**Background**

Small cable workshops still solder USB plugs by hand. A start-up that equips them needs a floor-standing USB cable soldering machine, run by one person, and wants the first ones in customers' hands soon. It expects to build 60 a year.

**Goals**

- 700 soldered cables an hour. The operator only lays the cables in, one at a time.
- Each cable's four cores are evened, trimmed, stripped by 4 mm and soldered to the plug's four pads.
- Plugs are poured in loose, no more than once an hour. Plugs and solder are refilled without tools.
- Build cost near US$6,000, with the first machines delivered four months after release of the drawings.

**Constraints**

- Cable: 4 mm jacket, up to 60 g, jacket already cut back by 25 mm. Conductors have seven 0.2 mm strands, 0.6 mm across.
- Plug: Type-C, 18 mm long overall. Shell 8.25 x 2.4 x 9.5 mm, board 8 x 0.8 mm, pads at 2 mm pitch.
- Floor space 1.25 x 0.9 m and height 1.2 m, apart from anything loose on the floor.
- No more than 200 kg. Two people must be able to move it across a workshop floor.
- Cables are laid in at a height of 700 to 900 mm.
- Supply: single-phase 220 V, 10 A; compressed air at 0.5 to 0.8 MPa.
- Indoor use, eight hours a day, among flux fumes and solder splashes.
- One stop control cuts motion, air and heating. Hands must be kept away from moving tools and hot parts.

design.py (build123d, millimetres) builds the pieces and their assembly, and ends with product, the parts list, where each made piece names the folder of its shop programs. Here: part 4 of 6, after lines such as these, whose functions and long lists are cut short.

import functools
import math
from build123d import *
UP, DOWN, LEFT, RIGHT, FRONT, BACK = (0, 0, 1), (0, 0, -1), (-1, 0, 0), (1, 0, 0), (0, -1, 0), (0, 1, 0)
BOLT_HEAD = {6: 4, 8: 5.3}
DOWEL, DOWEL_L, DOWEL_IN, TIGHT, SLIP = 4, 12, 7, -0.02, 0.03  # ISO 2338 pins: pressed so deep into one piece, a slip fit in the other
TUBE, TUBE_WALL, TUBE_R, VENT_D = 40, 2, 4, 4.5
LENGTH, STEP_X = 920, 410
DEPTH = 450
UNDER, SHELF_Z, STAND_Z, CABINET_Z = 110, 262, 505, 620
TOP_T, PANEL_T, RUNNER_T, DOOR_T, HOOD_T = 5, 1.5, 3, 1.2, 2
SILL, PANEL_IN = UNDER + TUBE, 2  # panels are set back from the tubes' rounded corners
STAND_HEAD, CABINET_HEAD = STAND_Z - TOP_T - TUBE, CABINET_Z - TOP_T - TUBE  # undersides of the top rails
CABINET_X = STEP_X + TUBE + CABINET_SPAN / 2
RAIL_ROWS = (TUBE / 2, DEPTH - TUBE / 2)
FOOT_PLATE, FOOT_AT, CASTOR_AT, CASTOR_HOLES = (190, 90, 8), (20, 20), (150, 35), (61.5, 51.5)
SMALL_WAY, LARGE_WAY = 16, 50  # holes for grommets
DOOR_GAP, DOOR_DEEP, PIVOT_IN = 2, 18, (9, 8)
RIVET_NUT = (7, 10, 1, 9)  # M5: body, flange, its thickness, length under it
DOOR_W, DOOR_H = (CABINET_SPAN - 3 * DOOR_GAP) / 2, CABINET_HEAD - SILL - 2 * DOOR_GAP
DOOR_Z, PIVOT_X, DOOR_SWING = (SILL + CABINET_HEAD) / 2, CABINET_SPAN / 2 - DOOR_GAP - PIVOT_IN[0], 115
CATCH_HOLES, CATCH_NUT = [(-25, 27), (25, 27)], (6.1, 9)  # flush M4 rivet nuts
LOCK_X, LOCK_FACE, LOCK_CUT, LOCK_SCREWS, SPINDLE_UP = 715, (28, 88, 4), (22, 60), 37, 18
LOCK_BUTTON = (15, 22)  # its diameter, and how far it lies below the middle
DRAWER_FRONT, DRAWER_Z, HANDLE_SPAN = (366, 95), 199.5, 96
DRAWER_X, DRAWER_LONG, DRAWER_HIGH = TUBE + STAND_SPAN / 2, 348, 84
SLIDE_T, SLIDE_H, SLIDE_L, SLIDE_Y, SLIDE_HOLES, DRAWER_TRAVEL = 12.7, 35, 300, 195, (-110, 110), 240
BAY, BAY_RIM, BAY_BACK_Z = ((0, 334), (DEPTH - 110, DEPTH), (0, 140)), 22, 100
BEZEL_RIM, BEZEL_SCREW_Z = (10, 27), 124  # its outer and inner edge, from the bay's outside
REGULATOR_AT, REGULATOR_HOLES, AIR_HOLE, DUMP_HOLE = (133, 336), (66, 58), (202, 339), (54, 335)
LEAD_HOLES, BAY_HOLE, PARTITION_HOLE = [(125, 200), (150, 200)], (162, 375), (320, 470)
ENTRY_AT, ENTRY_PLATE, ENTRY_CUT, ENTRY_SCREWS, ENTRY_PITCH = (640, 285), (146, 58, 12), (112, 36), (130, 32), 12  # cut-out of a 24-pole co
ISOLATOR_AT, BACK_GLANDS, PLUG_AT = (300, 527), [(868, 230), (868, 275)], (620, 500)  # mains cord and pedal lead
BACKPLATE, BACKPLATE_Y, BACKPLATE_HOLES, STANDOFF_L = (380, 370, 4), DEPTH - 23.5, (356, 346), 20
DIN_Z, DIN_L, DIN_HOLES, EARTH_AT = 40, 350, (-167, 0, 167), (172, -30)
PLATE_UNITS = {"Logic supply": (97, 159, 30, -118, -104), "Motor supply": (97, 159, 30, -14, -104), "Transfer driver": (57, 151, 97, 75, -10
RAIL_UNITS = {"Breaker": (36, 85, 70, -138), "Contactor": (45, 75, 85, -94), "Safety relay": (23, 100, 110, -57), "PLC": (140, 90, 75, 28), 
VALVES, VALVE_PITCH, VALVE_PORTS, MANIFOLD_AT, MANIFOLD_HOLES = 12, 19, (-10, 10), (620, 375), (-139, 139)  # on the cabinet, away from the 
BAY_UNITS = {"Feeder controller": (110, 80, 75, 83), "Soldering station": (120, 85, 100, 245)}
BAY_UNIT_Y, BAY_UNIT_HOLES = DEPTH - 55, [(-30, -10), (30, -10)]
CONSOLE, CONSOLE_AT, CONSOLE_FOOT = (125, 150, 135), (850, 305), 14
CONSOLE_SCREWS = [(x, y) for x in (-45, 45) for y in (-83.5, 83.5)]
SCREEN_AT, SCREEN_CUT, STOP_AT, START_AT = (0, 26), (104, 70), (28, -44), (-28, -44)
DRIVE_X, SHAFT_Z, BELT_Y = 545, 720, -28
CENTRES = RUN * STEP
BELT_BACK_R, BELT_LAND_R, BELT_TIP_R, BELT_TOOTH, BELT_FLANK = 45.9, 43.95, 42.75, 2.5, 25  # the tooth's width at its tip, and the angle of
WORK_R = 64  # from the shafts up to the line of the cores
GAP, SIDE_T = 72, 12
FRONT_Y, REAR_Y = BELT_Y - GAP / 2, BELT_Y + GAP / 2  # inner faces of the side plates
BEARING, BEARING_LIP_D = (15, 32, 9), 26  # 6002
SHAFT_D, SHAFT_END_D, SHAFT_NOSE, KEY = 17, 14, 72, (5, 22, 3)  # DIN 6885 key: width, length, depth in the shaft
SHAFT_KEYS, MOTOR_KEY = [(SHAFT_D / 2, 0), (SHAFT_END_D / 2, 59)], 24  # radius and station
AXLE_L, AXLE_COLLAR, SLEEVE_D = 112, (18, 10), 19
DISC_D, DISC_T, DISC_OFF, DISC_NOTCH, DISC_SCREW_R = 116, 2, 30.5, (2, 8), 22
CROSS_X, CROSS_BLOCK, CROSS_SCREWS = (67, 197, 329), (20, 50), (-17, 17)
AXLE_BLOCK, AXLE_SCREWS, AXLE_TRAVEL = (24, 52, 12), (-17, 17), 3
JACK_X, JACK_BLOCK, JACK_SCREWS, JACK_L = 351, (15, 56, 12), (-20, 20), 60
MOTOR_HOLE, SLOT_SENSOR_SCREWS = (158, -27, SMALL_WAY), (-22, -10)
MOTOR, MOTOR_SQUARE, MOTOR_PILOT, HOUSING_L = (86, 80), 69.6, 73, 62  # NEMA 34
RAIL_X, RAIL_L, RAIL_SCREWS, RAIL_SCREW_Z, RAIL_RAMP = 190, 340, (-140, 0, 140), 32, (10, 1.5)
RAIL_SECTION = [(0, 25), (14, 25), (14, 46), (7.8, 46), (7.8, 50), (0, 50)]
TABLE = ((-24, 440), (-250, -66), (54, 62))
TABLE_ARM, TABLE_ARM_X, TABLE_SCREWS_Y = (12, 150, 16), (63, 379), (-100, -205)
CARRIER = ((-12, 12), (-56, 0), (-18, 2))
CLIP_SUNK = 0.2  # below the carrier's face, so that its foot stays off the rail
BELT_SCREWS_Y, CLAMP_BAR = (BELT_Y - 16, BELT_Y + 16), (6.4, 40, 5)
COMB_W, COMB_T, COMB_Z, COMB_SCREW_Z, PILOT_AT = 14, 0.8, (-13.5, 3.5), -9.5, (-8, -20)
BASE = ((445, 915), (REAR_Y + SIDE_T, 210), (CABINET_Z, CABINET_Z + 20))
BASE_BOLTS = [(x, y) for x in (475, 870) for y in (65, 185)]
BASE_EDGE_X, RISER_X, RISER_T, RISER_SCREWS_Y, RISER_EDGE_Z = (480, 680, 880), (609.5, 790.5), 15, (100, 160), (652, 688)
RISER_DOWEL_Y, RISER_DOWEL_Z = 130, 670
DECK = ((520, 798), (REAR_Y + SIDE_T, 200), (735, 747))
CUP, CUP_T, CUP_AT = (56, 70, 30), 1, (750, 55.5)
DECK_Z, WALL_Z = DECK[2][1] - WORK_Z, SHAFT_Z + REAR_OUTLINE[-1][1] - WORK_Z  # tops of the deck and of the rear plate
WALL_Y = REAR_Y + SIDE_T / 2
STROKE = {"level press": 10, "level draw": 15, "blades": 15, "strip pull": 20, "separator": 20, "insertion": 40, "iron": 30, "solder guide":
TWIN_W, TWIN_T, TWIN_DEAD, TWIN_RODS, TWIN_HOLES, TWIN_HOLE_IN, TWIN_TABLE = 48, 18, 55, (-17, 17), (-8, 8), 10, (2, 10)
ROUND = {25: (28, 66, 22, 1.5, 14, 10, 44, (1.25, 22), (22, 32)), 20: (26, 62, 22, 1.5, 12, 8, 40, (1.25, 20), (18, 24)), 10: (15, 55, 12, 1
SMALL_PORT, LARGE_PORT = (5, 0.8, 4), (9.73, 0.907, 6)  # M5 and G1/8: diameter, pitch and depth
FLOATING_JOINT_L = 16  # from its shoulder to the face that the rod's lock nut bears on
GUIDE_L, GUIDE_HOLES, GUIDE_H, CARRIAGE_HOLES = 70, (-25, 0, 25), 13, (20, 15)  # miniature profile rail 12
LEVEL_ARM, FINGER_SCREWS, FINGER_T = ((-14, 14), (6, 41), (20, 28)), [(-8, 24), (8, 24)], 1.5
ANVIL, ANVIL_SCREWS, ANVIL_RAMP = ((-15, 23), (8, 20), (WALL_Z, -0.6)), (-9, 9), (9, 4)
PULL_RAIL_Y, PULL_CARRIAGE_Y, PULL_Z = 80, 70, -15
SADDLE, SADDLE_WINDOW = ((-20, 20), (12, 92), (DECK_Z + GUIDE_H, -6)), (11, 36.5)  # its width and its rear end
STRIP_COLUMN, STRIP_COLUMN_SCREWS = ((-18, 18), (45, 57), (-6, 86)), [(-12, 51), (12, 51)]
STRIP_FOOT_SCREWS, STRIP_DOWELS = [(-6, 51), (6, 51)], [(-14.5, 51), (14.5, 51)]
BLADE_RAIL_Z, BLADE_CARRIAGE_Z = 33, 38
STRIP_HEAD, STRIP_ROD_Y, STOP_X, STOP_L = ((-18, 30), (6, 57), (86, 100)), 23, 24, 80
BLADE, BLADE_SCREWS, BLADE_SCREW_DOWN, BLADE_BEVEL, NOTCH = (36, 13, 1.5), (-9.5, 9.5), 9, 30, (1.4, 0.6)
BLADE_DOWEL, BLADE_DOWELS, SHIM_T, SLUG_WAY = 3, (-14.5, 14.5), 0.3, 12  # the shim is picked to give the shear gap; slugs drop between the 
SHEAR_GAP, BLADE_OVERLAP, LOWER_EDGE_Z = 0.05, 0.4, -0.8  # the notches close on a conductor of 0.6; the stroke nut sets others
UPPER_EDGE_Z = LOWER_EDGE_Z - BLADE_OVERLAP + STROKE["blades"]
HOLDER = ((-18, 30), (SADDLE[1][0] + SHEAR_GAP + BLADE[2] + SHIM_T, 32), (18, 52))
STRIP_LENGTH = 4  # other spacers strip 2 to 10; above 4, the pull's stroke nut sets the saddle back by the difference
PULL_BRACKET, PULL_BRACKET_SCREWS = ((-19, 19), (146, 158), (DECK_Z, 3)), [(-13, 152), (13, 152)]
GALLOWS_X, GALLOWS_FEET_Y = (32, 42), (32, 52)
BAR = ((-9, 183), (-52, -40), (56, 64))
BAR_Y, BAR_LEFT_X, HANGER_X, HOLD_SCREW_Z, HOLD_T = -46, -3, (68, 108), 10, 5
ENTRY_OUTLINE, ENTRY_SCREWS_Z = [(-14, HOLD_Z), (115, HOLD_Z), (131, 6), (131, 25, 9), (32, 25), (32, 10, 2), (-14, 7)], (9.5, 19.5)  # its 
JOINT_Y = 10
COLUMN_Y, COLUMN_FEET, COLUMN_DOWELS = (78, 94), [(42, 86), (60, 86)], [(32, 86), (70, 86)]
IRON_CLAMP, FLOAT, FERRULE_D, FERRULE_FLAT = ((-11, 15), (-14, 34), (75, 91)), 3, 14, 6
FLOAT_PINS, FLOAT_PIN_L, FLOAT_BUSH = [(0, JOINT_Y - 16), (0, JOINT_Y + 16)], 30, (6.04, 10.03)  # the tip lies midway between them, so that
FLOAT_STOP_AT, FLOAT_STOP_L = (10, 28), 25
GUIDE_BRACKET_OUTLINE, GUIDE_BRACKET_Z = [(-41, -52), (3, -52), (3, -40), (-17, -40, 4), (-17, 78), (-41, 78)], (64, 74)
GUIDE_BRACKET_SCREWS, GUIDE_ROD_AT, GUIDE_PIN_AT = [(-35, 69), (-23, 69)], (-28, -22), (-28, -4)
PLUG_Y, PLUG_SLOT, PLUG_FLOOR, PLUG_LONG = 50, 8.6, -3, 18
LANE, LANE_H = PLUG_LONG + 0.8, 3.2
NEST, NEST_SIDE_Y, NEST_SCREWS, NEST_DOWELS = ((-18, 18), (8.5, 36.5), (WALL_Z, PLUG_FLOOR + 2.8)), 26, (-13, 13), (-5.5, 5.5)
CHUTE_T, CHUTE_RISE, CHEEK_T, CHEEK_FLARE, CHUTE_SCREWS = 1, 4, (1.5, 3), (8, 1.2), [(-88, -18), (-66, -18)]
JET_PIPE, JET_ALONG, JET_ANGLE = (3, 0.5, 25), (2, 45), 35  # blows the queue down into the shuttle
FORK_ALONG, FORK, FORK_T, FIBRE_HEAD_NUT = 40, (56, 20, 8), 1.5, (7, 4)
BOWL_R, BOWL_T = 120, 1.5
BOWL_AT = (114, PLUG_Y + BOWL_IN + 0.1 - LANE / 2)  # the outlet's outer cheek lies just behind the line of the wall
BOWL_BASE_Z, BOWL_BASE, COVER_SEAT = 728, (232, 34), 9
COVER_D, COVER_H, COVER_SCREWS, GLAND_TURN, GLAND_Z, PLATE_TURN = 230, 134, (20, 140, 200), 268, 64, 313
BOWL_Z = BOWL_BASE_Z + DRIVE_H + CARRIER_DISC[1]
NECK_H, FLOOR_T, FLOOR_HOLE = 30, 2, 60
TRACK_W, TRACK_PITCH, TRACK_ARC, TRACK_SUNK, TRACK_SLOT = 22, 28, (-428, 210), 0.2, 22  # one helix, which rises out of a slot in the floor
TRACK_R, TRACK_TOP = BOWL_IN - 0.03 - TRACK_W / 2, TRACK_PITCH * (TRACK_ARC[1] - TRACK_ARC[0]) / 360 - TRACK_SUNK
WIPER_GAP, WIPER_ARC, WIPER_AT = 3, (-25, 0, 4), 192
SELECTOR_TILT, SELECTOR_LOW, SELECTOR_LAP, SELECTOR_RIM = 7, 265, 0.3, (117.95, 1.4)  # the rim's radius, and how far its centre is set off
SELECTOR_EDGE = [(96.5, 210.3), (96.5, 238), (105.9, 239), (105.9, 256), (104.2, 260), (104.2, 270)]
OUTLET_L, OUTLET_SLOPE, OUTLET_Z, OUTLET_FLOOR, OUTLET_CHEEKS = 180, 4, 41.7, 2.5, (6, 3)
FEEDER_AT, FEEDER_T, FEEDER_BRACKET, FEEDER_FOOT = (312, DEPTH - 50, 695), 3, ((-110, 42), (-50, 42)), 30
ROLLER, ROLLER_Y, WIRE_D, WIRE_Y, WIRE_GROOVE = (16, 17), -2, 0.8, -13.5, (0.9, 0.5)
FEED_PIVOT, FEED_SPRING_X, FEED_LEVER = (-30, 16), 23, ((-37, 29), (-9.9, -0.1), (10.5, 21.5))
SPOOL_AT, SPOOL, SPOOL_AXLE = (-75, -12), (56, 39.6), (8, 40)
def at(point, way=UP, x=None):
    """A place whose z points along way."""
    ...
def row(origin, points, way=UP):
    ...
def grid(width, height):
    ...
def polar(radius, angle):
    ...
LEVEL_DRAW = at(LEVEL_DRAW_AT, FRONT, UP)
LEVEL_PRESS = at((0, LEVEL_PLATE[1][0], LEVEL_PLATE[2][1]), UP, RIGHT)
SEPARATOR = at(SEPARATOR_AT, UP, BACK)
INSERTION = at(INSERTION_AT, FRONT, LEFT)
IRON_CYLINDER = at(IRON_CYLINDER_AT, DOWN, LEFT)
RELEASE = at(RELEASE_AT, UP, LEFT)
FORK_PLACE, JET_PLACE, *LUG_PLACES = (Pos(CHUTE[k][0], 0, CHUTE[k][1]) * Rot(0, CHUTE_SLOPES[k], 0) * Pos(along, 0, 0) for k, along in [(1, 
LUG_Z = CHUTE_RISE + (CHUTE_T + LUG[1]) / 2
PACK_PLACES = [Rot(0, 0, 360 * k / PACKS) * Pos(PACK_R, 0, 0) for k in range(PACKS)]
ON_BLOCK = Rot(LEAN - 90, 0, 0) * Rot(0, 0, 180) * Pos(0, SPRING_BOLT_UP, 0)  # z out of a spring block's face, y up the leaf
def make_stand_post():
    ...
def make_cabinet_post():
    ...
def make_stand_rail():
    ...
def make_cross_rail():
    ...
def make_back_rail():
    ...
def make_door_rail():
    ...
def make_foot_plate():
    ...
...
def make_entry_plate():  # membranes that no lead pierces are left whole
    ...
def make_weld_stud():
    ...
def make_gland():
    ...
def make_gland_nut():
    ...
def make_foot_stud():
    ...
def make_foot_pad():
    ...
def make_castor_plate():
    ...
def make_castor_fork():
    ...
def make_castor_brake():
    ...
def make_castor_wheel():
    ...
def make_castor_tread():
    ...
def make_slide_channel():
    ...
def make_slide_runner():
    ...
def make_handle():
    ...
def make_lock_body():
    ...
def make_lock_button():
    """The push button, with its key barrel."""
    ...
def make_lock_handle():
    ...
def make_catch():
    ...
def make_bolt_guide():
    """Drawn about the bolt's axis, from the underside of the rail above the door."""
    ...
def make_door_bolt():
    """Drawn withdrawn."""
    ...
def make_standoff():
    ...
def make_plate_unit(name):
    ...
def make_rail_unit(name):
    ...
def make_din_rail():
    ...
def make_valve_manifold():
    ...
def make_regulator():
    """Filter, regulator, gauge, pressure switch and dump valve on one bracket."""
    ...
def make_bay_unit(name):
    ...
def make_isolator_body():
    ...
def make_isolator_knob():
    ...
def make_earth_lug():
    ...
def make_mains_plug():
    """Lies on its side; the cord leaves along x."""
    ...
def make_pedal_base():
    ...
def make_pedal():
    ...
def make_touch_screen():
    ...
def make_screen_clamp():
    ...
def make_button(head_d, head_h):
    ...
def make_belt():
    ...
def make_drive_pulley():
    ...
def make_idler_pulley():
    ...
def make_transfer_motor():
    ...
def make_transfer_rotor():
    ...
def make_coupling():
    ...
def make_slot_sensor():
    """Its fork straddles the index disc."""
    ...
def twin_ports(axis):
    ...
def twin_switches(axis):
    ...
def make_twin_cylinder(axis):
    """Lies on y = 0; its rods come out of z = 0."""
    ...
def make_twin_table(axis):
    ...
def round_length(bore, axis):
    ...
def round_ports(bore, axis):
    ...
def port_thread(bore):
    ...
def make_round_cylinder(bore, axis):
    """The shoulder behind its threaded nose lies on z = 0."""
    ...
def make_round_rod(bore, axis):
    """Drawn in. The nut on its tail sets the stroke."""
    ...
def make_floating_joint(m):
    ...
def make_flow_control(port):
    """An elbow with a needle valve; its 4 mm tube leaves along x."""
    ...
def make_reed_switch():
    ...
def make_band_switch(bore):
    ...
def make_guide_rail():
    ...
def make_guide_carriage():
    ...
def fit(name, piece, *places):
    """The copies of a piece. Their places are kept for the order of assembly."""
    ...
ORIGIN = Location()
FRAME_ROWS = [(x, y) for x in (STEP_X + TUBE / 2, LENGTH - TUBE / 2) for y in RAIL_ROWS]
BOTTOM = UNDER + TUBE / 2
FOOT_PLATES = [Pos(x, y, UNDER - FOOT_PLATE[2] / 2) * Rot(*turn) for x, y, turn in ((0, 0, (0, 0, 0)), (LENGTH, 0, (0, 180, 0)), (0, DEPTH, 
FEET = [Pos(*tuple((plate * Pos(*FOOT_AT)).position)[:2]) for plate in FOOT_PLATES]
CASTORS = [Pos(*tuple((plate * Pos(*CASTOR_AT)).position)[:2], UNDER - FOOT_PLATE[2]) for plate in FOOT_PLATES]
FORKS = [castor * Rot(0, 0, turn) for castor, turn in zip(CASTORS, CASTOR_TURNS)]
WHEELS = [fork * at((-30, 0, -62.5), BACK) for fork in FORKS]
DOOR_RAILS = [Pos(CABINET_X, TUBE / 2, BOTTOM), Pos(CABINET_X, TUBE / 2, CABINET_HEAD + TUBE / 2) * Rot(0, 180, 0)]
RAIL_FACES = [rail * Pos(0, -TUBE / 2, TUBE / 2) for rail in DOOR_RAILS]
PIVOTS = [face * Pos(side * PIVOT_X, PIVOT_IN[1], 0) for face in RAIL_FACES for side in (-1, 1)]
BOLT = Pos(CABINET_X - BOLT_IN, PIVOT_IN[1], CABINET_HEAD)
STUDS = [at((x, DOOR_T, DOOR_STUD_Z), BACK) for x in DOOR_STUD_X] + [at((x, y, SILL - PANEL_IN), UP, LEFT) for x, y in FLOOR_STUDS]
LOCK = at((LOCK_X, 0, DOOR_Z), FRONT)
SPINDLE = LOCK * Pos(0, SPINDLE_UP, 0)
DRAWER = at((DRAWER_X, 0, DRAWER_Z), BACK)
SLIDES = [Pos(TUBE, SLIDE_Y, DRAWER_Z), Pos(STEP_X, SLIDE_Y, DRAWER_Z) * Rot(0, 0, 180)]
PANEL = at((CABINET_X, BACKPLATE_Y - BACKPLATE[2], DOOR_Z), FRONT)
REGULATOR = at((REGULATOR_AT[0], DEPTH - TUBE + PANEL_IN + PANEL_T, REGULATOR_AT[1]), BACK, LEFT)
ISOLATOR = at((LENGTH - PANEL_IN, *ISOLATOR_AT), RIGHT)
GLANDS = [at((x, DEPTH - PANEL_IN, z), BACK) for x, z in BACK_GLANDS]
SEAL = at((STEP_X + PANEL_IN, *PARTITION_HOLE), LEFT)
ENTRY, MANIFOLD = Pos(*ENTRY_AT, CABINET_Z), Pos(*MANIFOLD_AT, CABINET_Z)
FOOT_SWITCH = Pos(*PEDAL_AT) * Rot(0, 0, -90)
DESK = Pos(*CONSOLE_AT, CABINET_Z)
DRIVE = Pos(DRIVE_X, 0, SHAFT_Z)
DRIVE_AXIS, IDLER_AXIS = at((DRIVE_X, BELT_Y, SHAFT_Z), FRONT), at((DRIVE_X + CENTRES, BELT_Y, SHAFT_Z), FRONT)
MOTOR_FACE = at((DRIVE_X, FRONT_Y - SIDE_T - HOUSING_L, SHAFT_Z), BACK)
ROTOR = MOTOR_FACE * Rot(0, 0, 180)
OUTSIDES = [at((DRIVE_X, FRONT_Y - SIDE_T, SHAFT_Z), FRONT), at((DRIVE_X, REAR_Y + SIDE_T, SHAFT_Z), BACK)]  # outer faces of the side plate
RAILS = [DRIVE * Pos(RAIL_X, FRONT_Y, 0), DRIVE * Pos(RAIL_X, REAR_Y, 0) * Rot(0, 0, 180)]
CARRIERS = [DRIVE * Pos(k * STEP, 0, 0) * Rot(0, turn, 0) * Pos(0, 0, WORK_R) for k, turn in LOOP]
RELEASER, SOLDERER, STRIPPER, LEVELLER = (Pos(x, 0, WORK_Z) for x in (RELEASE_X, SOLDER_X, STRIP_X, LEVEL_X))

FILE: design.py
# axis: the cylinder's place, and how far it stands out as drawn
TWINS = {
    "level draw": (LEVELLER * LEVEL_DRAW, STROKE["level draw"]),
    "level press": (LEVELLER * LEVEL_PRESS, STROKE["level press"]),
    "separator": (SOLDERER * SEPARATOR, 0),
    "insertion": (SOLDERER * INSERTION, 0),
    "iron": (SOLDERER * IRON_CYLINDER, 0),
    "release": (RELEASER * RELEASE, 0),
}
# axis: the cylinder's place, how far it stands out, and its bore
ROUNDS = {
    "blades": (STRIPPER * at((0, STRIP_ROD_Y, STRIP_HEAD[2][1]), DOWN, (*polar(1, -55), 0)), 0, 25),
    "strip pull": (STRIPPER * at((0, PULL_BRACKET[1][1], PULL_Z), FRONT, UP), STROKE["strip pull"], 20),
    "solder guide": (SOLDERER * at((*GUIDE_ROD_AT, GUIDE_BRACKET_Z[1]), DOWN, LEFT), 0, 10),
}
PULL_RAIL = STRIPPER * at((0, PULL_RAIL_Y, DECK_Z), UP, BACK)
BLADE_RAIL = STRIPPER * at((0, STRIP_COLUMN[1][0], BLADE_RAIL_Z), FRONT, UP)
LOWER_BLADES = STRIPPER * at((0, SADDLE[1][0], LOWER_EDGE_Z), FRONT)
UPPER_BLADES = STRIPPER * at((0, HOLDER[1][0] - SHIM_T - BLADE[2], UPPER_EDGE_Z), BACK)
IRON = SOLDERER * Pos(0, JOINT_Y, IRON_CLAMP[2][1])
# What each pair of dowels is pressed into, the mouths of its holes, and the way that they look
DOWELS = [
    (["Riser-1", "Riser-2"], [Pos(x, RISER_DOWEL_Y, DECK[2][0]) for x in RISER_X]),
    (["Riser-1", "Riser-2"], [at((x, DECK[1][0], RISER_DOWEL_Z), FRONT) for x in RISER_X]),
    (["Rear plate-1"] * 2, row(SOLDERER, [(x, WALL_Y, WALL_Z) for x in NEST_DOWELS])),
    (["Iron column-1"] * 2, row(SOLDERER, [(x, y, DECK_Z) for x, y in COLUMN_DOWELS], DOWN)),
    (["Saddle-1"] * 2, row(STRIPPER, [(x, y, SADDLE[2][1]) for x, y in STRIP_DOWELS])),
]
BLADE_FACES = [LOWER_BLADES * Pos(0, 0, STRIP_LENGTH + BLADE[2]), UPPER_BLADES * Pos(0, 0, -STRIP_LENGTH) * Rot(0, 180, 0)]  # the fronts of the two stacks

SPACER_MIDDLES = [LOWER_BLADES * Pos(0, 0, (STRIP_LENGTH + BLADE[2]) / 2), UPPER_BLADES * Pos(0, 0, (BLADE[2] - STRIP_LENGTH) / 2)]
SLOPE = SOLDERER * Pos(0, PLUG_Y, 0)
FORK_BACK = SLOPE * FORK_PLACE * at((0, -LANE / 2 - CHEEK_T[0] - FORK_T, CHUTE_RISE / 2), BACK, UP)
LUGS = [SLOPE * lug * Pos(0, 0, LUG_Z) for lug in LUG_PLACES]
CHUTE_JET = SLOPE * JET_PLACE * Pos(0, 0, CHUTE_RISE - CHUTE_T / 2) * Rot(0, JET_ANGLE - 90, 0) * Pos(JET_PIPE[0] / 2, 0, 0)

BOWL_DRIVE, BOWL = Pos(*BOWL_AT, BOWL_BASE_Z), Pos(*BOWL_AT, BOWL_Z)
BOWL_FLOOR = BOWL * Pos(0, 0, NECK_H + FLOOR_T)
COVER = BOWL_DRIVE * Pos(0, 0, -COVER_SEAT)
BOWL_GLAND = COVER * Rot(0, 0, GLAND_TURN) * at((COVER_D / 2, 0, GLAND_Z), RIGHT)
LOWER_BLOCKS, UPPER_BLOCKS = ([BOWL_DRIVE * pack * spring_end(side) for pack in PACK_PLACES] for side in (-1, 1))
LEAF_ENDS = [place * ON_BLOCK for place in LOWER_BLOCKS + UPPER_BLOCKS]
TRACK = BOWL_FLOOR * Rot(0, 0, TRACK_ARC[0]) * Pos(0, 0, -TRACK_SUNK - BOWL_T / 2)
TRACK_SLOPE = math.degrees(math.atan2(TRACK_PITCH, 2 * math.pi * TRACK_R))
WIPER = BOWL_FLOOR * Rot(0, 0, WIPER_AT) * Pos(0, 0, TRACK_TOP + WIPER_GAP - TRACK_PITCH * (TRACK_ARC[1] - WIPER_AT) / 360) * Rot(TRACK_SLOPE, 0, 0)
SELECTOR_Z = TRACK_TOP - SELECTOR_LAP + polar(SELECTOR_EDGE[0][0], SELECTOR_LOW - TRACK_ARC[1])[0] * math.sin(math.radians(SELECTOR_TILT))
SELECTOR = BOWL_FLOOR * Pos(0, 0, SELECTOR_Z) * Rot(0, 0, SELECTOR_LOW) * Rot(0, SELECTOR_TILT, 0) * Rot(0, 0, -SELECTOR_LOW)
OUTLET_START = BOWL_FLOOR * Pos(0, PLUG_Y - BOWL_AT[1], OUTLET_Z)
OUTLET = OUTLET_START * Rot(0, OUTLET_SLOPE, 0)
FEEDER = Pos(*FEEDER_AT)
FEED_MOTOR = FEEDER * at((0, FEEDER_T, 0), FRONT)
SPOOL_FACE = FEEDER * at((SPOOL_AT[0], 0, SPOOL_AT[1]), FRONT)
FEED_IDLER = FEEDER * at((0, FEED_LEVER[1][0] - 1, ROLLER[0]), FRONT)


def cylinder(axis):
    return (TWINS.get(axis) or ROUNDS[axis])[0]


def piston(axis):
    return cylinder(axis) * Pos(0, 0, (TWINS.get(axis) or ROUNDS[axis])[1])


def cylinder_screws(axis):
    return row(cylinder(axis), [(x, 4.5 - TWIN_T, -TWIN_HOLE_IN) for x in TWIN_HOLES], FRONT)


def table_screws(axis, grip):
    return row(piston(axis), [(x, -TWIN_T / 2, TWIN_TABLE[1] + grip) for x in TWIN_HOLES])


def elbows(axis):
    """The two flow controls of a cylinder; their tubes leave along each place's x."""
    ports = twin_ports(axis) if axis in TWINS else round_ports(ROUNDS[axis][2], axis)
    return [cylinder(axis) * at(port, RIGHT, ELBOW_WAYS[axis]) for port in ports]


def switches(axis):
    if axis in TWINS:
        return row(cylinder(axis), twin_switches(axis), FRONT)
    return [cylinder(axis) * Pos(0, 0, z) * Rot(0, 0, SWITCH_TURNS[axis]) for z in (-26, 26 - round_length(ROUNDS[axis][2], axis))]


ELBOW_WAYS = {"level draw": FRONT, "level press": BACK, "separator": FRONT, "insertion": FRONT, "iron": BACK, "release": FRONT, "blades": (0, *polar(1, 25)), "strip pull": BACK, "solder guide": FRONT}
SWITCH_TURNS = {"blades": 0, "strip pull": -90, "solder guide": 90}
LARGE_PORTED = [axis for axis in ROUNDS if port_thread(ROUNDS[axis][2]) == LARGE_PORT]
SMALL_PORTED = [axis for axis in [*TWINS, *ROUNDS] if axis not in LARGE_PORTED]

if __name__ == "__main__":
    assembly = Compound(children=[
        *fit("Stand post", make_stand_post(), *[at((TUBE / 2, y, (UNDER + STAND_Z - TOP_T) / 2), RIGHT if y < DEPTH / 2 else LEFT, UP) * Rot(180, 0, 0) for y in RAIL_ROWS]),  # Stand post
        *fit("Cabinet post", make_cabinet_post(), *[at((x, y, (UNDER + CABINET_Z - TOP_T) / 2), RIGHT if y < DEPTH / 2 else LEFT, UP) * Rot(180, 0, 0) for x, y in FRAME_ROWS]),  # Cabinet post
        *fit("Stand rail", make_stand_rail(), *[Pos(DRAWER_X, y, z) * Rot(-90, 0, 0) for y in RAIL_ROWS for z in (BOTTOM, STAND_HEAD + TUBE / 2)]),  # Stand rail
        *fit("Door rail", make_door_rail(), *DOOR_RAILS),  # Door rail
        *fit("Back rail", make_back_rail(), *[Pos(CABINET_X, RAIL_ROWS[1], z) * Rot(-90, 0, 0) for z in (BOTTOM, CABINET_HEAD + TUBE / 2)]),  # Back rail
        *fit("Cross rail", make_cross_rail(), *[at((x, DEPTH / 2, z), LEFT if x > STEP_X else RIGHT, BACK) * Rot(180, 0, 0) for x, head in ((TUBE / 2, STAND_HEAD), (STEP_X + TUBE / 2, CABINET_HEAD), (LENGTH - TUBE / 2, CABINET_HEAD)) for z in (BOTTOM, head + TUBE / 2)]),  # Cross rail
        *fit("Foot plate", make_foot_plate(), *FOOT_PLATES),  # Foot plate
        *fit("Runner plate", make_runner_plate(), Pos(TUBE - RUNNER_T / 2, 0, SILL), Pos(STEP_X + RUNNER_T / 2, 0, SILL)),  # Runner plate
        *fit("Shelf", make_shelf(), Pos(0, 0, SHELF_Z)),  # Shelf
        *fit("Partition", make_partition(), Pos(STEP_X + PANEL_IN, 0, SHELF_Z - PANEL_T)),  # Partition
        *fit("Stand back", make_stand_back(), Pos(0, DEPTH - TUBE + PANEL_IN, SILL)),  # Stand back
        *fit("Stand side", make_stand_side(), Pos(PANEL_IN, 0, SHELF_Z)),  # Stand side
        *fit("Cabinet side", make_cabinet_side(), Pos(LENGTH - PANEL_IN, 0, SILL)),  # Cabinet side
        *fit("Cabinet back", make_cabinet_back(), Pos(CABINET_X, DEPTH - PANEL_IN, DOOR_Z)),  # Cabinet back
        *fit("Cabinet floor", make_cabinet_floor(), Pos(CABINET_X, DEPTH / 2, SILL - PANEL_IN - PANEL_T)),  # Cabinet floor
        *fit("Stand top", make_stand_top(), Pos(0, 0, STAND_Z - TOP_T)),  # Stand top
        *fit("Cabinet top", make_cabinet_top(), Pos(STEP_X, 0, CABINET_Z - TOP_T)),  # Cabinet top
        *fit("Bay hood", make_bay_hood(), Pos(0, BAY[1][0], STAND_Z)),  # Bay hood
        *fit("Bay front", make_bay_front(), Pos(0, BAY[1][0], STAND_Z)),  # Bay front
        *fit("Bay back", make_bay_back(), Pos(0, BAY[1][1] - HOOD_T, STAND_Z)),  # Bay back
        *fit("Bay bezel", make_bay_bezel(), Pos(0, BAY[1][0], STAND_Z)),  # Bay bezel
        *fit("Bezel screw", button_screw(4, 6), at((sum(BAY[0]) / 2, BAY[1][0] - PANEL_T, STAND_Z + BEZEL_SCREW_Z), FRONT)),  # Bezel screw
        *fit("Castor plate", make_castor_plate(), *CASTORS),  # Castor plate
        *fit("Castor fork", make_castor_fork(), *FORKS),  # Castor fork
        *fit("Castor brake", make_castor_brake(), *FORKS),  # Castor brake
        *fit("Castor wheel", make_castor_wheel(), *WHEELS),  # Castor wheel
        *fit("Castor tread", make_castor_tread(), *WHEELS),  # Castor tread
        *fit("Castor screw", button_screw(8, 10), *[castor * at((x, y, -2.5), DOWN) for castor in CASTORS for x, y in grid(*CASTOR_HOLES)]),  # Castor screw
        *fit("Foot stud", make_foot_stud(), *FEET),  # Foot stud
        *fit("Foot pad", make_foot_pad(), *FEET),  # Foot pad
        *fit("Foot nut", nut(16), *[foot * at((0, 0, UNDER - FOOT_PLATE[2]), DOWN) for foot in FEET]),  # Foot nut
        *fit("Left door", make_left_door(), at((CABINET_X - (DOOR_W + DOOR_GAP) / 2, 0, DOOR_Z), BACK)),  # Left door
        *fit("Right door", make_right_door(), at((CABINET_X + (DOOR_W + DOOR_GAP) / 2, 0, DOOR_Z), BACK)),  # Right door
        *fit("Rivet nut", make_rivet_nut(), *PIVOTS),  # Rivet nut
        *fit("Door pivot", shoulder_screw(6, 3), *[pivot * Pos(0, 0, RIVET_NUT[2]) for pivot in PIVOTS]),  # Door pivot
        *fit("Door washer", ring(6.2, 12, DOOR_GAP - RIVET_NUT[2] - 0.05), *[pivot * Pos(0, 0, RIVET_NUT[2]) for pivot in PIVOTS]),  # Door washer
        *fit("Door catch", make_catch(), *[face * Pos(0, CATCH_HOLES[0][1], 0) for face in RAIL_FACES]),  # Door catch
        *fit("Catch nut", ring(4, *CATCH_NUT), *[face * Pos(x, y, -CATCH_NUT[1]) for face in RAIL_FACES for x, y in CATCH_HOLES]),  # Catch nut
        *fit("Bolt guide", make_bolt_guide(), BOLT),  # Bolt guide
        *fit("Door bolt", make_door_bolt(), BOLT),  # Door bolt
        *fit("Catch screw", button_screw(4, 10), *[face * Pos(x, y, 3) for face in RAIL_FACES for x, y in CATCH_HOLES]),  # Catch screw
        *fit("Lock body", make_lock_body(), LOCK),  # Lock body
        *fit("Lock button", make_lock_button(), LOCK * Pos(0, -LOCK_BUTTON[1], 0)),  # Lock button
        *fit("Lock handle", make_lock_handle(), SPINDLE),  # Lock handle
        *fit("Lock screw", button_screw(4, 4), *row(LOCK, [(0, side * LOCK_SCREWS, -DOOR_T) for side in (-1, 1)], DOWN)),  # Lock screw
        *fit("Lock cam", make_lock_cam(), SPINDLE * Pos(0, 0, -DOOR_DEEP - 0.5 - HOOD_T)),  # Lock cam
        *fit("Cam screw", button_screw(5, 8), SPINDLE * at((0, 0, -DOOR_DEEP - 0.5 - HOOD_T), DOWN)),  # Cam screw
        *fit("Drawer front", make_drawer_front(), DRAWER),  # Drawer front
        *fit("Drawer tray", make_drawer_tray(), Pos(DRAWER_X, 0, DRAWER_Z - DRAWER_HIGH / 2)),  # Drawer tray
        *fit("Drawer back", make_drawer_back(), Pos(DRAWER_X, DRAWER_LONG, DRAWER_Z - DRAWER_HIGH / 2)),  # Drawer back
        *fit("Handle", make_handle(), DRAWER * at((0, 7, 0), DOWN)),  # Handle
        *fit("Handle screw", button_screw(4, 8), *row(DRAWER, [(side * HANDLE_SPAN / 2, 7, DOOR_T) for side in (-1, 1)])),  # Handle screw
        *fit("Slide channel", make_slide_channel(), *SLIDES),  # Slide channel
        *fit("Slide runner", make_slide_runner(), *SLIDES),  # Slide runner
        *fit("Channel screw", button_screw(4, 6), *[slide * at((-RUNNER_T, y, 0), LEFT) for slide in SLIDES for y in SLIDE_HOLES]),  # Channel screw
        *fit("Runner screw", button_screw(4, 8), *[slide * at((SLIDE_T + DOOR_T, y, 0), RIGHT) for slide in SLIDES for y in SLIDE_HOLES]),  # Runner screw
        *fit("Backplate", make_backplate(), PANEL),  # Backplate
        *fit("Standoff", make_standoff(), *row(PANEL, [(x, y, -BACKPLATE[2]) for x, y in grid(*BACKPLATE_HOLES)], DOWN)),  # Standoff
        *fit("Backplate screw", button_screw(5, 10), *row(PANEL, [(x, y, 0) for x, y in grid(*BACKPLATE_HOLES)])),  # Backplate screw
        *fit("Standoff screw", button_screw(5, 10), *row(PANEL, [(x, y, -BACKPLATE[2] - STANDOFF_L - PANEL_T) for x, y in grid(*BACKPLATE_HOLES)], DOWN)),  # Standoff screw
        *fit("Logic supply", make_plate_unit("Logic supply"), PANEL * Pos(*PLATE_UNITS["Logic supply"][3:])),  # Logic supply
        *fit("Motor supply", make_plate_unit("Motor supply"), PANEL * Pos(*PLATE_UNITS["Motor supply"][3:])),  # Motor supply
        *fit("Transfer driver", make_plate_unit("Transfer driver"), PANEL * Pos(*PLATE_UNITS["Transfer driver"][3:])),  # Transfer driver
        *fit("Feed driver", make_plate_unit("Feed driver"), PANEL * Pos(*PLATE_UNITS["Feed driver"][3:])),  # Feed driver
        *fit("Unit screw", cap_screw(4, 6), *row(PANEL, [(x, y, 2) for x, y in backplate_holes()[: 2 * len(PLATE_UNITS)]])),  # Unit screw
        *fit("Earth stud", make_weld_stud(), *STUDS),  # Earth stud
        *fit("Earth washer", ring(4.3, 8, 0.5), *[stud * Pos(0, 0, 0.8) for stud in STUDS], PANEL * Pos(*EARTH_AT)),  # Earth washer
        *fit("Earth lug", make_earth_lug(), *[stud * Pos(0, 0, 1.3) for stud in STUDS], PANEL * Pos(*EARTH_AT, 0.5)),  # Earth lug
        *fit("Earth nut", nut(4), *[stud * Pos(0, 0, 2.1) for stud in STUDS]),  # Earth nut
        *fit("Earth screw", button_screw(4, 8), PANEL * Pos(*EARTH_AT, 1.3)),  # Earth screw
        *fit("Top-hat rail", make_din_rail(), PANEL * Pos(0, DIN_Z, 0)),  # Top-hat rail
        *fit("Top-hat screw", button_screw(4, 6), *row(PANEL, [(x, DIN_Z, 1) for x in DIN_HOLES])),  # Top-hat screw
        *fit("Breaker", make_rail_unit("Breaker"), PANEL * Pos(RAIL_UNITS["Breaker"][3], DIN_Z, 3.5)),  # Breaker
        *fit("Contactor", make_rail_unit("Contactor"), PANEL * Pos(RAIL_UNITS["Contactor"][3], DIN_Z, 3.5)),  # Contactor
        *fit("Safety relay", make_rail_unit("Safety relay"), PANEL * Pos(RAIL_UNITS["Safety relay"][3], DIN_Z, 3.5)),  # Safety relay
        *fit("PLC", make_rail_unit("PLC"), PANEL * Pos(RAIL_UNITS["PLC"][3], DIN_Z, 3.5)),  # PLC
        *fit("Terminal row", make_rail_unit("Terminal row"), PANEL * Pos(RAIL_UNITS["Terminal row"][3], DIN_Z, 3.5)),  # Terminal row
        *fit("Valve manifold", make_valve_manifold(), MANIFOLD),  # Valve manifold
        *fit("Manifold screw", cap_screw(4, 12), *row(MANIFOLD, [(x, 0, 6) for x in MANIFOLD_HOLES])),  # Manifold screw
        *fit("Regulator", make_regulator(), REGULATOR),  # Regulator
        *fit("Regulator screw", cap_screw(4, 6), *row(REGULATOR, [(x, y, -PANEL_T) for x, y in grid(*REGULATOR_HOLES)], DOWN)),  # Regulator screw
        *fit("Isolator body", make_isolator_body(), ISOLATOR * Pos(0, 0, -PANEL_T)),  # Isolator body
        *fit("Isolator knob", make_isolator_knob(), ISOLATOR),  # Isolator knob
        *fit("Isolator screw", button_screw(4, 12), *row(ISOLATOR, [(side * 18, 0, 3) for side in (-1, 1)])),  # Isolator screw
        *fit("Cable gland", make_gland(), *GLANDS, BOWL_GLAND),  # Cable gland
        *fit("Gland nut", make_gland_nut(), *[gland * at((0, 0, -PANEL_T), DOWN) for gland in GLANDS], BOWL_GLAND * at((0, 0, -DOOR_T - 0.3), DOWN)),  # Gland nut
        *fit("Mains plug", make_mains_plug(), Pos(*PLUG_AT)),  # Mains plug
        *fit("Pedal base", make_pedal_base(), FOOT_SWITCH),  # Pedal base
        *fit("Pedal", make_pedal(), FOOT_SWITCH),  # Pedal
        *fit("Grommet", make_grommet(SMALL_WAY), *[at((x, DEPTH - TUBE + PANEL_IN, z), FRONT) for x, z in (AIR_HOLE, DUMP_HOLE)], at((STEP_X + PANEL_IN, PARTITION_HOLE[0], AIR_HOLE[1]), LEFT), *[Pos(x, y, STAND_Z) for x, y in LEAD_HOLES], OUTSIDES[0] * Pos(*MOTOR_HOLE[:2]), OUTSIDES[1] * Pos(MOTOR_HOLE[0], -MOTOR_HOLE[1])),  # Grommet
        *fit("Large grommet", make_grommet(LARGE_WAY), at((*BAY_HOLE, STAND_Z - TOP_T), DOWN), at((BAY_HOLE[0], DEPTH, STAND_Z + BAY_BACK_Z), BACK), DESK),  # Large grommet
        *fit("Cable seal", make_cable_seal(), SEAL),  # Cable seal
        *fit("Entry plate", make_entry_plate(), ENTRY),  # Entry plate
        *fit("Entry plate screw", button_screw(5, 20), *row(ENTRY, [(x, y, ENTRY_PLATE[2]) for x, y in grid(*ENTRY_SCREWS)])),  # Entry plate screw
        *fit("Feeder controller", make_bay_unit("Feeder controller"), Pos(BAY_UNITS["Feeder controller"][3], BAY_UNIT_Y, STAND_Z)),  # Feeder controller
        *fit("Soldering station", make_bay_unit("Soldering station"), Pos(BAY_UNITS["Soldering station"][3], BAY_UNIT_Y, STAND_Z)),  # Soldering station
        *fit("Bay screw", button_screw(5, 12), *row(ORIGIN, [(unit[3] + x, BAY_UNIT_Y + y, STAND_Z - TOP_T) for unit in BAY_UNITS.values() for x, y in BAY_UNIT_HOLES], DOWN)),  # Bay screw
        *fit("Console hood", make_console_hood(), DESK),  # Console hood
        *fit("Console side", make_console_side(), *[DESK * Pos(side * (CONSOLE[0] + PANEL_T) / 2, 0, 0) for side in (-1, 1)]),  # Console side
        *fit("Console screw", button_screw(4, 6), *row(DESK, [(x, y, PANEL_T) for x, y in CONSOLE_SCREWS])),  # Console screw
        *fit("Touch screen", make_touch_screen(), DESK * Pos(*SCREEN_AT, CONSOLE[2])),  # Touch screen
        *fit("Screen clamp", make_screen_clamp(), *[DESK * Pos(*SCREEN_AT, CONSOLE[2] - PANEL_T) * Rot(0, 0, turn) * Pos(SCREEN_CUT[0] / 2, 0, 0) for turn in (0, 180)]),  # Screen clamp
        *fit("Stop button", make_button(40, 34), DESK * Pos(*STOP_AT, CONSOLE[2])),  # Stop button
        *fit("Reset button", make_button(22, 22), DESK * Pos(*START_AT, CONSOLE[2])),  # Reset button
        *fit("Button ring", ring(22, 29, 6), *row(DESK, [(*xy, CONSOLE[2] - PANEL_T) for xy in (STOP_AT, START_AT)], DOWN)),  # Button ring
        *fit("Base plate", make_base_plate(), Pos(*[low for low, _ in BASE])),  # Base plate
        *fit("Base bolt", cap_screw(8, 25), *row(ORIGIN, [(x, y, BASE[2][1] - 9) for x, y in BASE_BOLTS])),  # Base bolt
        *fit("Base nut", nut(8), *row(ORIGIN, [(x, y, CABINET_Z - TOP_T) for x, y in BASE_BOLTS], DOWN)),  # Base nut
        *fit("Riser", make_riser(), *[Pos(x, 0, BASE[2][1]) for x in RISER_X]),  # Riser
        *fit("Riser screw", cap_screw(6, 20), *row(ORIGIN, [(x, y, BASE[2][0] + 10) for x in RISER_X for y in RISER_SCREWS_Y], DOWN)),  # Riser screw
        *fit("Deck", make_deck(), Pos(*[low for low, _ in DECK])),  # Deck
        *fit("Deck screw", cap_screw(6, 16), *row(ORIGIN, [(x, y, DECK[2][1] - 6.5) for x in RISER_X for y in RISER_SCREWS_Y])),  # Deck screw
        *fit("Small foot screw", cap_screw(4, 12), *row(ORIGIN, [(x, y, DECK[2][0] + 7) for x, y in deck_feet()[4]], DOWN)),  # Small foot screw
        *fit("Foot screw", cap_screw(5, 14), *row(ORIGIN, [(x, y, DECK[2][0] + 7) for x, y in deck_feet()[5]], DOWN)),  # Foot screw
        *fit("Column screw", cap_screw(6, 16), *row(ORIGIN, [(x, y, DECK[2][0] + 7) for x, y in deck_feet()[6]], DOWN)),  # Column screw
        *fit("Dowel", dowel(DOWEL), *[mouth * Pos(0, 0, -DOWEL_IN) for _, mouths in DOWELS for mouth in mouths]),  # Dowel
        *fit("Scrap cup", make_scrap_cup(), Pos(*CUP_AT, BASE[2][1])),  # Scrap cup
        *fit("Rear plate", make_rear_plate(), DRIVE * Pos(0, REAR_Y, 0)),  # Rear plate
        *fit("Front plate", make_front_plate(), DRIVE * Pos(0, FRONT_Y, 0)),  # Front plate
        *fit("Wall screw", cap_screw(6, 16), *row(ORIGIN, [(x, REAR_Y + 6.5, z) for x, z in wall_screws()], FRONT)),  # Wall screw
        *fit("Cross block", make_cross_block(), *[DRIVE * Pos(x, BELT_Y, 0) for x in CROSS_X]),  # Cross block
        *fit("Front cross screw", cap_screw(6, 16), *row(OUTSIDES[0], [(x, z, -6.5) for x in CROSS_X for z in CROSS_SCREWS])),  # Front cross screw
        *fit("Rear cross screw", cap_screw(6, 16), *row(OUTSIDES[1], [(x, z, -6.5) for x in CROSS_X for z in CROSS_SCREWS])),  # Rear cross screw
        *fit("Slot sensor", make_slot_sensor(), DRIVE * Pos(CROSS_X[2] + CROSS_BLOCK[0] / 2, BELT_Y, 0)),  # Slot sensor
        *fit("Sensor screw", cap_screw(3, 10), *row(DRIVE, [(CROSS_X[2] + CROSS_BLOCK[0] / 2 + 4, BELT_Y + y, 0) for y in SLOT_SENSOR_SCREWS], RIGHT)),  # Sensor screw
        *fit("Carrier rail", make_carrier_rail(), *RAILS),  # Carrier rail
        *fit("Rail screw", cap_screw(4, 16), *[rail * at((x, RAIL_SECTION[1][0] - 6, RAIL_SCREW_Z), BACK) for rail in RAILS for x in RAIL_SCREWS]),  # Rail screw
        *fit("Bearing outer", ring(20.9, *BEARING[1:], "BEARING 6002"), *(BEARINGS := [axis * at((0, 0, side * off), (0, 0, side)) for axis, off in ((DRIVE_AXIS, GAP / 2), (IDLER_AXIS, AXLE_COLLAR[1] / 2)) for side in (1, -1)])),  # Bearing outer
        *fit("Bearing inner", ring(BEARING[0], 20.4, BEARING[2], "BEARING 6002"), *BEARINGS),  # Bearing inner
        *fit("Drive shaft", make_drive_shaft(), DRIVE_AXIS),  # Drive shaft
        *fit("Parallel key", make_parallel_key(), *[shaft * at((0, radius - KEY[2], z), BACK, UP) for shaft, radius, z in [(DRIVE_AXIS, *key) for key in SHAFT_KEYS] + [(ROTOR, SHAFT_END_D / 2, MOTOR_KEY)]]),  # Parallel key
        *fit("Drive pulley", make_drive_pulley(), DRIVE_AXIS * Rot(0, 0, 180)),  # Drive pulley
        *fit("Pulley set screw", set_screw(5, 10), DRIVE_AXIS * at((-SHAFT_D / 2 - 9.99, 0, 20), LEFT)),  # Pulley set screw
        *fit("Idler axle", make_idler_axle(), IDLER_AXIS),  # Idler axle
        *fit("Idler pulley", make_idler_pulley(), IDLER_AXIS),  # Idler pulley
        *fit("Idler sleeve", make_idler_sleeve(), *[place * Pos(0, 0, BEARING[2]) for place in BEARINGS[2:]]),  # Idler sleeve
        *fit("Index disc", make_index_disc(), IDLER_AXIS * Pos(0, 0, DISC_OFF)),  # Index disc
        *fit("Disc screw", button_screw(4, 10), *row(IDLER_AXIS, [(*polar(DISC_SCREW_R, 120 * k), DISC_OFF + DISC_T) for k in range(3)])),  # Disc screw
        *fit("Axle block", make_axle_block(), *[face * Pos(CENTRES, 0, 0) for face in OUTSIDES]),  # Axle block
        *fit("Axle screw", cap_screw(6, 20), *[face * Pos(CENTRES, y, AXLE_BLOCK[2]) for face in OUTSIDES for y in AXLE_SCREWS]),  # Axle screw
        *fit("Jack block", make_jack_block(), *[face * Pos(JACK_X, 0, 0) for face in OUTSIDES]),  # Jack block
        *fit("Jack screw", cap_screw(5, 16), *[face * Pos(JACK_X, y, JACK_BLOCK[2] - 5.5) for face in OUTSIDES for y in JACK_SCREWS]),  # Jack screw
        *fit("Jack bolt", hex_bolt(6, JACK_L), *[face * at((CENTRES - AXLE_BLOCK[0] / 2 - BOLT_HEAD[6], 0, JACK_BLOCK[2] / 2 + 0.5), RIGHT) for face in OUTSIDES]),  # Jack bolt
        *fit("Jack nut", nut(6), *[face * at((JACK_X + JACK_BLOCK[0] / 2, 0, JACK_BLOCK[2] / 2 + 0.5), RIGHT) for face in OUTSIDES]),  # Jack nut
        *fit("Belt", make_belt(), DRIVE * Pos(0, BELT_Y, 0)),  # Belt
        *fit("Carrier", make_carrier(), *CARRIERS),  # Carrier
        *fit("Clamp bar", make_clamp_bar(), *[place * Pos(0, BELT_Y, BELT_TIP_R - WORK_R) for place in CARRIERS]),  # Clamp bar
        *fit("Belt screw", cap_screw(3, 20), *[place * Pos(0, y, CARRIER[2][1] - 8) for place in CARRIERS for y in BELT_SCREWS_Y]),  # Belt screw
        *fit("Core comb", make_core_comb(), *CARRIERS),  # Core comb
        *fit("Comb screw", button_screw(3, 6), *[place * at((0, 0, COMB_SCREW_Z), BACK) for place in CARRIERS]),  # Comb screw
        *fit("Cable clip", make_cable_clip(), *[place * Pos(0, CARRIER[1][0] + CLIP_SUNK, 0) for place in CARRIERS]),  # Cable clip
        *fit("Clip screw", button_screw(3, 6), *[place * at((0, CARRIER[1][0] + CLIP_SUNK, COMB_SCREW_Z), FRONT) for place in CARRIERS]),  # Clip screw
        *fit("Coupling", make_coupling(), DRIVE_AXIS * Pos(0, 0, SHAFT_NOSE - 21.5)),  # Coupling

        *fit("Motor housing", make_motor_housing(), OUTSIDES[0]),  # Motor housing
        *fit("Transfer motor", make_transfer_motor(), MOTOR_FACE),  # Transfer motor
        *fit("Transfer rotor", make_transfer_rotor(), ROTOR),  # Transfer rotor
        *fit("Motor end cap", pin(84, 2, 0.5), MOTOR_FACE * Pos(0, 0, -MOTOR[1] - 2)),  # Motor end cap
        *fit("Motor screw", cap_screw(6, 80), *row(MOTOR_FACE, [(x, y, -9) for x, y in grid(MOTOR_SQUARE, MOTOR_SQUARE)], DOWN)),  # Motor screw
        *fit("Table arm", make_table_arm(), *[DRIVE * Pos(x, FRONT_Y - SIDE_T, TABLE[2][0]) for x in TABLE_ARM_X]),  # Table arm
        *fit("Arm screw", cap_screw(6, 20), *row(DRIVE, [(x, FRONT_Y - 6.5, TABLE[2][0] - TABLE_ARM[2] / 2) for x in TABLE_ARM_X], BACK)),  # Arm screw
        *fit("Table", make_table(), DRIVE),  # Table
        *fit("Table screw", flat_screw(4, 16), *row(DRIVE, [(x, y, TABLE[2][1]) for x in TABLE_ARM_X for y in TABLE_SCREWS_Y])),  # Table screw
        *fit("Level draw cylinder", make_twin_cylinder("level draw"), cylinder("level draw")),  # Level draw cylinder
        *fit("Level draw table", make_twin_table("level draw"), piston("level draw")),  # Level draw table
        *fit("Level press cylinder", make_twin_cylinder("level press"), cylinder("level press")),  # Level press cylinder
        *fit("Level press table", make_twin_table("level press"), piston("level press")),  # Level press table
        *fit("Separator cylinder", make_twin_cylinder("separator"), cylinder("separator")),  # Separator cylinder
        *fit("Separator table", make_twin_table("separator"), piston("separator")),  # Separator table
        *fit("Insertion cylinder", make_twin_cylinder("insertion"), cylinder("insertion")),  # Insertion cylinder
        *fit("Insertion table", make_twin_table("insertion"), piston("insertion")),  # Insertion table
        *fit("Iron cylinder", make_twin_cylinder("iron"), cylinder("iron")),  # Iron cylinder
        *fit("Iron table", make_twin_table("iron"), piston("iron")),  # Iron table
        *fit("Release cylinder", make_twin_cylinder("release"), cylinder("release")),  # Release cylinder
        *fit("Release table", make_twin_table("release"), piston("release")),  # Release table
        *fit("Blades cylinder", make_round_cylinder(25, "blades"), cylinder("blades")),  # Blades cylinder
        *fit("Blades rod", make_round_rod(25, "blades"), piston("blades")),  # Blades rod
        *fit("Strip pull cylinder", make_round_cylinder(20, "strip pull"), cylinder("strip pull")),  # Strip pull cylinder
        *fit("Strip pull rod", make_round_rod(20, "strip pull"), piston("strip pull")),  # Strip pull rod
        *fit("Solder guide cylinder", make_round_cylinder(10, "solder guide"), cylinder("solder guide")),  # Solder guide cylinder
        *fit("Solder guide rod", make_round_rod(10, "solder guide"), piston("solder guide")),  # Solder guide rod
        *fit("Cylinder screw", cap_screw(4, 20), *[place for axis in TWINS for place in cylinder_screws(axis)]),  # Cylinder screw
        *fit("Flow control", make_flow_control(SMALL_PORT), *[place for axis in SMALL_PORTED for place in elbows(axis)]),  # Flow control
        *fit("Large flow control", make_flow_control(LARGE_PORT), *[place for axis in LARGE_PORTED for place in elbows(axis)]),  # Large flow control
        *fit("Reed switch", make_reed_switch(), *[place for axis in TWINS for place in switches(axis)]),  # Reed switch
        *fit("Blades switch", make_band_switch(25), *switches("blades")),  # Blades switch
        *fit("Strip pull switch", make_band_switch(20), *switches("strip pull")),  # Strip pull switch
        *fit("Solder guide switch", make_band_switch(10), *switches("solder guide")),  # Solder guide switch
        *fit("Level plate", make_level_plate(), LEVELLER),  # Level plate
        *fit("Level plate screw", cap_screw(4, 10), *table_screws("level draw", 3.5)),  # Level plate screw
        *fit("Level arm", make_level_arm(), LEVELLER),  # Level arm
        *fit("Level arm screw", cap_screw(4, 10), *table_screws("level press", 3.5)),  # Level arm screw
        *fit("Finger plate", make_finger_plate(), LEVELLER),  # Finger plate
        *fit("Finger screw", button_screw(3, 8), *row(LEVELLER, [(x, LEVEL_ARM[1][0] - FINGER_T, z) for x, z in FINGER_SCREWS], FRONT)),  # Finger screw
        *fit("Anvil", make_anvil(), LEVELLER),  # Anvil
        *fit("Anvil screw", cap_screw(4, 25), *row(LEVELLER, [(x, WALL_Y, WALL_Z + 18) for x in ANVIL_SCREWS])),  # Anvil screw
        *fit("Lifter", make_lifter(), RELEASER),  # Lifter
        *fit("Lifter screw", cap_screw(4, 10), *table_screws("release", 3.5)),  # Lifter screw
        *fit("Guide rail", make_guide_rail(), PULL_RAIL, BLADE_RAIL),  # Guide rail
        *fit("Guide carriage", make_guide_carriage(), PULL_RAIL * Pos(PULL_CARRIAGE_Y - PULL_RAIL_Y, 0, 0), BLADE_RAIL * Pos(BLADE_CARRIAGE_Z - BLADE_RAIL_Z, 0, 0)),  # Guide carriage
        *fit("Guide screw", cap_screw(3, 10), *[rail * Pos(x, 0, 3.5) for rail in (PULL_RAIL, BLADE_RAIL) for x in GUIDE_HOLES]),  # Guide screw
        *fit("Saddle", make_saddle(), STRIPPER),  # Saddle
        *fit("Saddle screw", cap_screw(3, 16), *row(STRIPPER, [(x, PULL_CARRIAGE_Y + y, SADDLE[2][1] - 5) for x, y in grid(*CARRIAGE_HOLES)])),  # Saddle screw
        *fit("Strip column", make_strip_column(), STRIPPER),  # Strip column
        *fit("Strip column screw", cap_screw(5, 20), *row(STRIPPER, [(x, y, SADDLE[2][0] + 8) for x, y in STRIP_FOOT_SCREWS], DOWN)),  # Strip column screw
        *fit("Strip head", make_strip_head(), STRIPPER),  # Strip head
        *fit("Head screw", cap_screw(5, 16), *row(STRIPPER, [(x, y, STRIP_HEAD[2][0] + 6.5) for x, y in STRIP_COLUMN_SCREWS])),  # Head screw
        *fit("Stop screw", threaded_rod(5, STOP_L), STRIPPER * Pos(STOP_X, STRIP_ROD_Y, HOLDER[2][1] + STOP_L)),  # Stop screw
        *fit("Stop nut", nut(5), STRIPPER * Pos(STOP_X, STRIP_ROD_Y, STRIP_HEAD[2][1])),  # Stop nut
        *fit("Blade holder", make_blade_holder(), STRIPPER),  # Blade holder
        *fit("Holder screw", cap_screw(3, 16), *row(STRIPPER, [(x, HOLDER[1][1] - 13, BLADE_CARRIAGE_Z + z) for x, z in grid(*CARRIAGE_HOLES)], FRONT)),  # Holder screw
        *fit("Trim blade", make_trim_blade(), LOWER_BLADES, UPPER_BLADES),  # Trim blade
        *fit("Blade spacer", make_blade_spacer(), *[middle * Rot(0, turn, 0) for middle in SPACER_MIDDLES for turn in (0, 180)]),  # Blade spacer
        *fit("Blade shim", make_blade_shim(), UPPER_BLADES * Pos(0, 0, BLADE[2] + SHIM_T / 2)),  # Blade shim
        *fit("Strip blade", make_strip_blade(), LOWER_BLADES * Pos(0, 0, STRIP_LENGTH), UPPER_BLADES * Pos(0, 0, -STRIP_LENGTH)),  # Strip blade
        *fit("Blade screw", button_screw(3, 12), *[face * Pos(x, -BLADE_SCREW_DOWN, 0) for face in BLADE_FACES for x in BLADE_SCREWS]),  # Blade screw
        *fit("Blade dowel", dowel(BLADE_DOWEL), *[face * Pos(x, -BLADE_SCREW_DOWN, -DOWEL_L) for face in BLADE_FACES for x in BLADE_DOWELS]),  # Blade dowel
        *fit("Pull joint", make_floating_joint(ROUND[20][5]), STRIPPER * at((0, SADDLE[1][1], PULL_Z), BACK)),  # Pull joint
        *fit("Blade joint", make_floating_joint(ROUND[25][5]), STRIPPER * Pos(0, STRIP_ROD_Y, HOLDER[2][1])),  # Blade joint
        *fit("Pull lock nut", thin_nut(ROUND[20][5]), STRIPPER * at((0, SADDLE[1][1] + FLOATING_JOINT_L, PULL_Z), BACK)),  # Pull lock nut
        *fit("Blade lock nut", thin_nut(ROUND[25][5]), STRIPPER * Pos(0, STRIP_ROD_Y, HOLDER[2][1] + FLOATING_JOINT_L)),  # Blade lock nut
        *fit("Pull bracket", make_pull_bracket(), STRIPPER),  # Pull bracket
        *fit("Gallows", make_gallows(), STRIPPER),  # Gallows
        *fit("Entry rail", make_entry_rail(), STRIPPER),  # Entry rail
        *fit("Entry screw", button_screw(4, 12), *row(STRIPPER, [(sum(GALLOWS_X) / 2, BAR[1][0] - HOLD_T, z) for z in ENTRY_SCREWS_Z], FRONT)),  # Entry screw
        *fit("Tie bar", make_tie_bar(), SOLDERER),  # Tie bar
        *fit("Bar screw", cap_screw(5, 12), *row(SOLDERER, [(x, BAR_Y, BAR[2][1] - 5) for x in bar_screws()])),  # Bar screw
        *fit("Bar end screw", cap_screw(5, 16), SOLDERER * Pos(BAR_LEFT_X, BAR_Y, GUIDE_BRACKET_Z[1])),  # Bar end screw
        *fit("Hanger", make_hanger(), *[SOLDERER * Pos(x, 0, 0) for x in HANGER_X]),  # Hanger
        *fit("Hold-down rail", make_hold_down_rail(), SOLDERER),  # Hold-down rail
        *fit("Hold-down screw", cap_screw(5, 12), *row(SOLDERER, [(x, BAR[1][0] - HOLD_T, HOLD_SCREW_Z) for x in HANGER_X], FRONT)),  # Hold-down screw
        *fit("Iron column", make_iron_column(), SOLDERER),  # Iron column
        *fit("Iron arm", make_iron_arm(), SOLDERER),  # Iron arm
        *fit("Iron arm screw", cap_screw(4, 10), *table_screws("iron", 3.5)),  # Iron arm screw
        *fit("Iron clamp", make_iron_clamp(), SOLDERER),  # Iron clamp
        *fit("Float bush", ring(*FLOAT_BUSH, span(IRON_CLAMP, 2)), *row(SOLDERER, [(x, y, IRON_CLAMP[2][0]) for x, y in FLOAT_PINS])),  # Float bush
        *fit("Float pin", shoulder_screw(6, FLOAT_PIN_L), *row(SOLDERER, [(x, y, IRON_CLAMP[2][0] + FLOAT_PIN_L) for x, y in FLOAT_PINS], DOWN)),  # Float pin
        *fit("Float spring", make_float_spring(), *row(SOLDERER, [(x, y, IRON_CLAMP[2][1]) for x, y in FLOAT_PINS])),  # Float spring
        *fit("Float stop", cap_screw(4, FLOAT_STOP_L), SOLDERER * Pos(*FLOAT_STOP_AT, IRON_CLAMP[2][1] + FLOAT + FLOAT_STOP_L)),  # Float stop
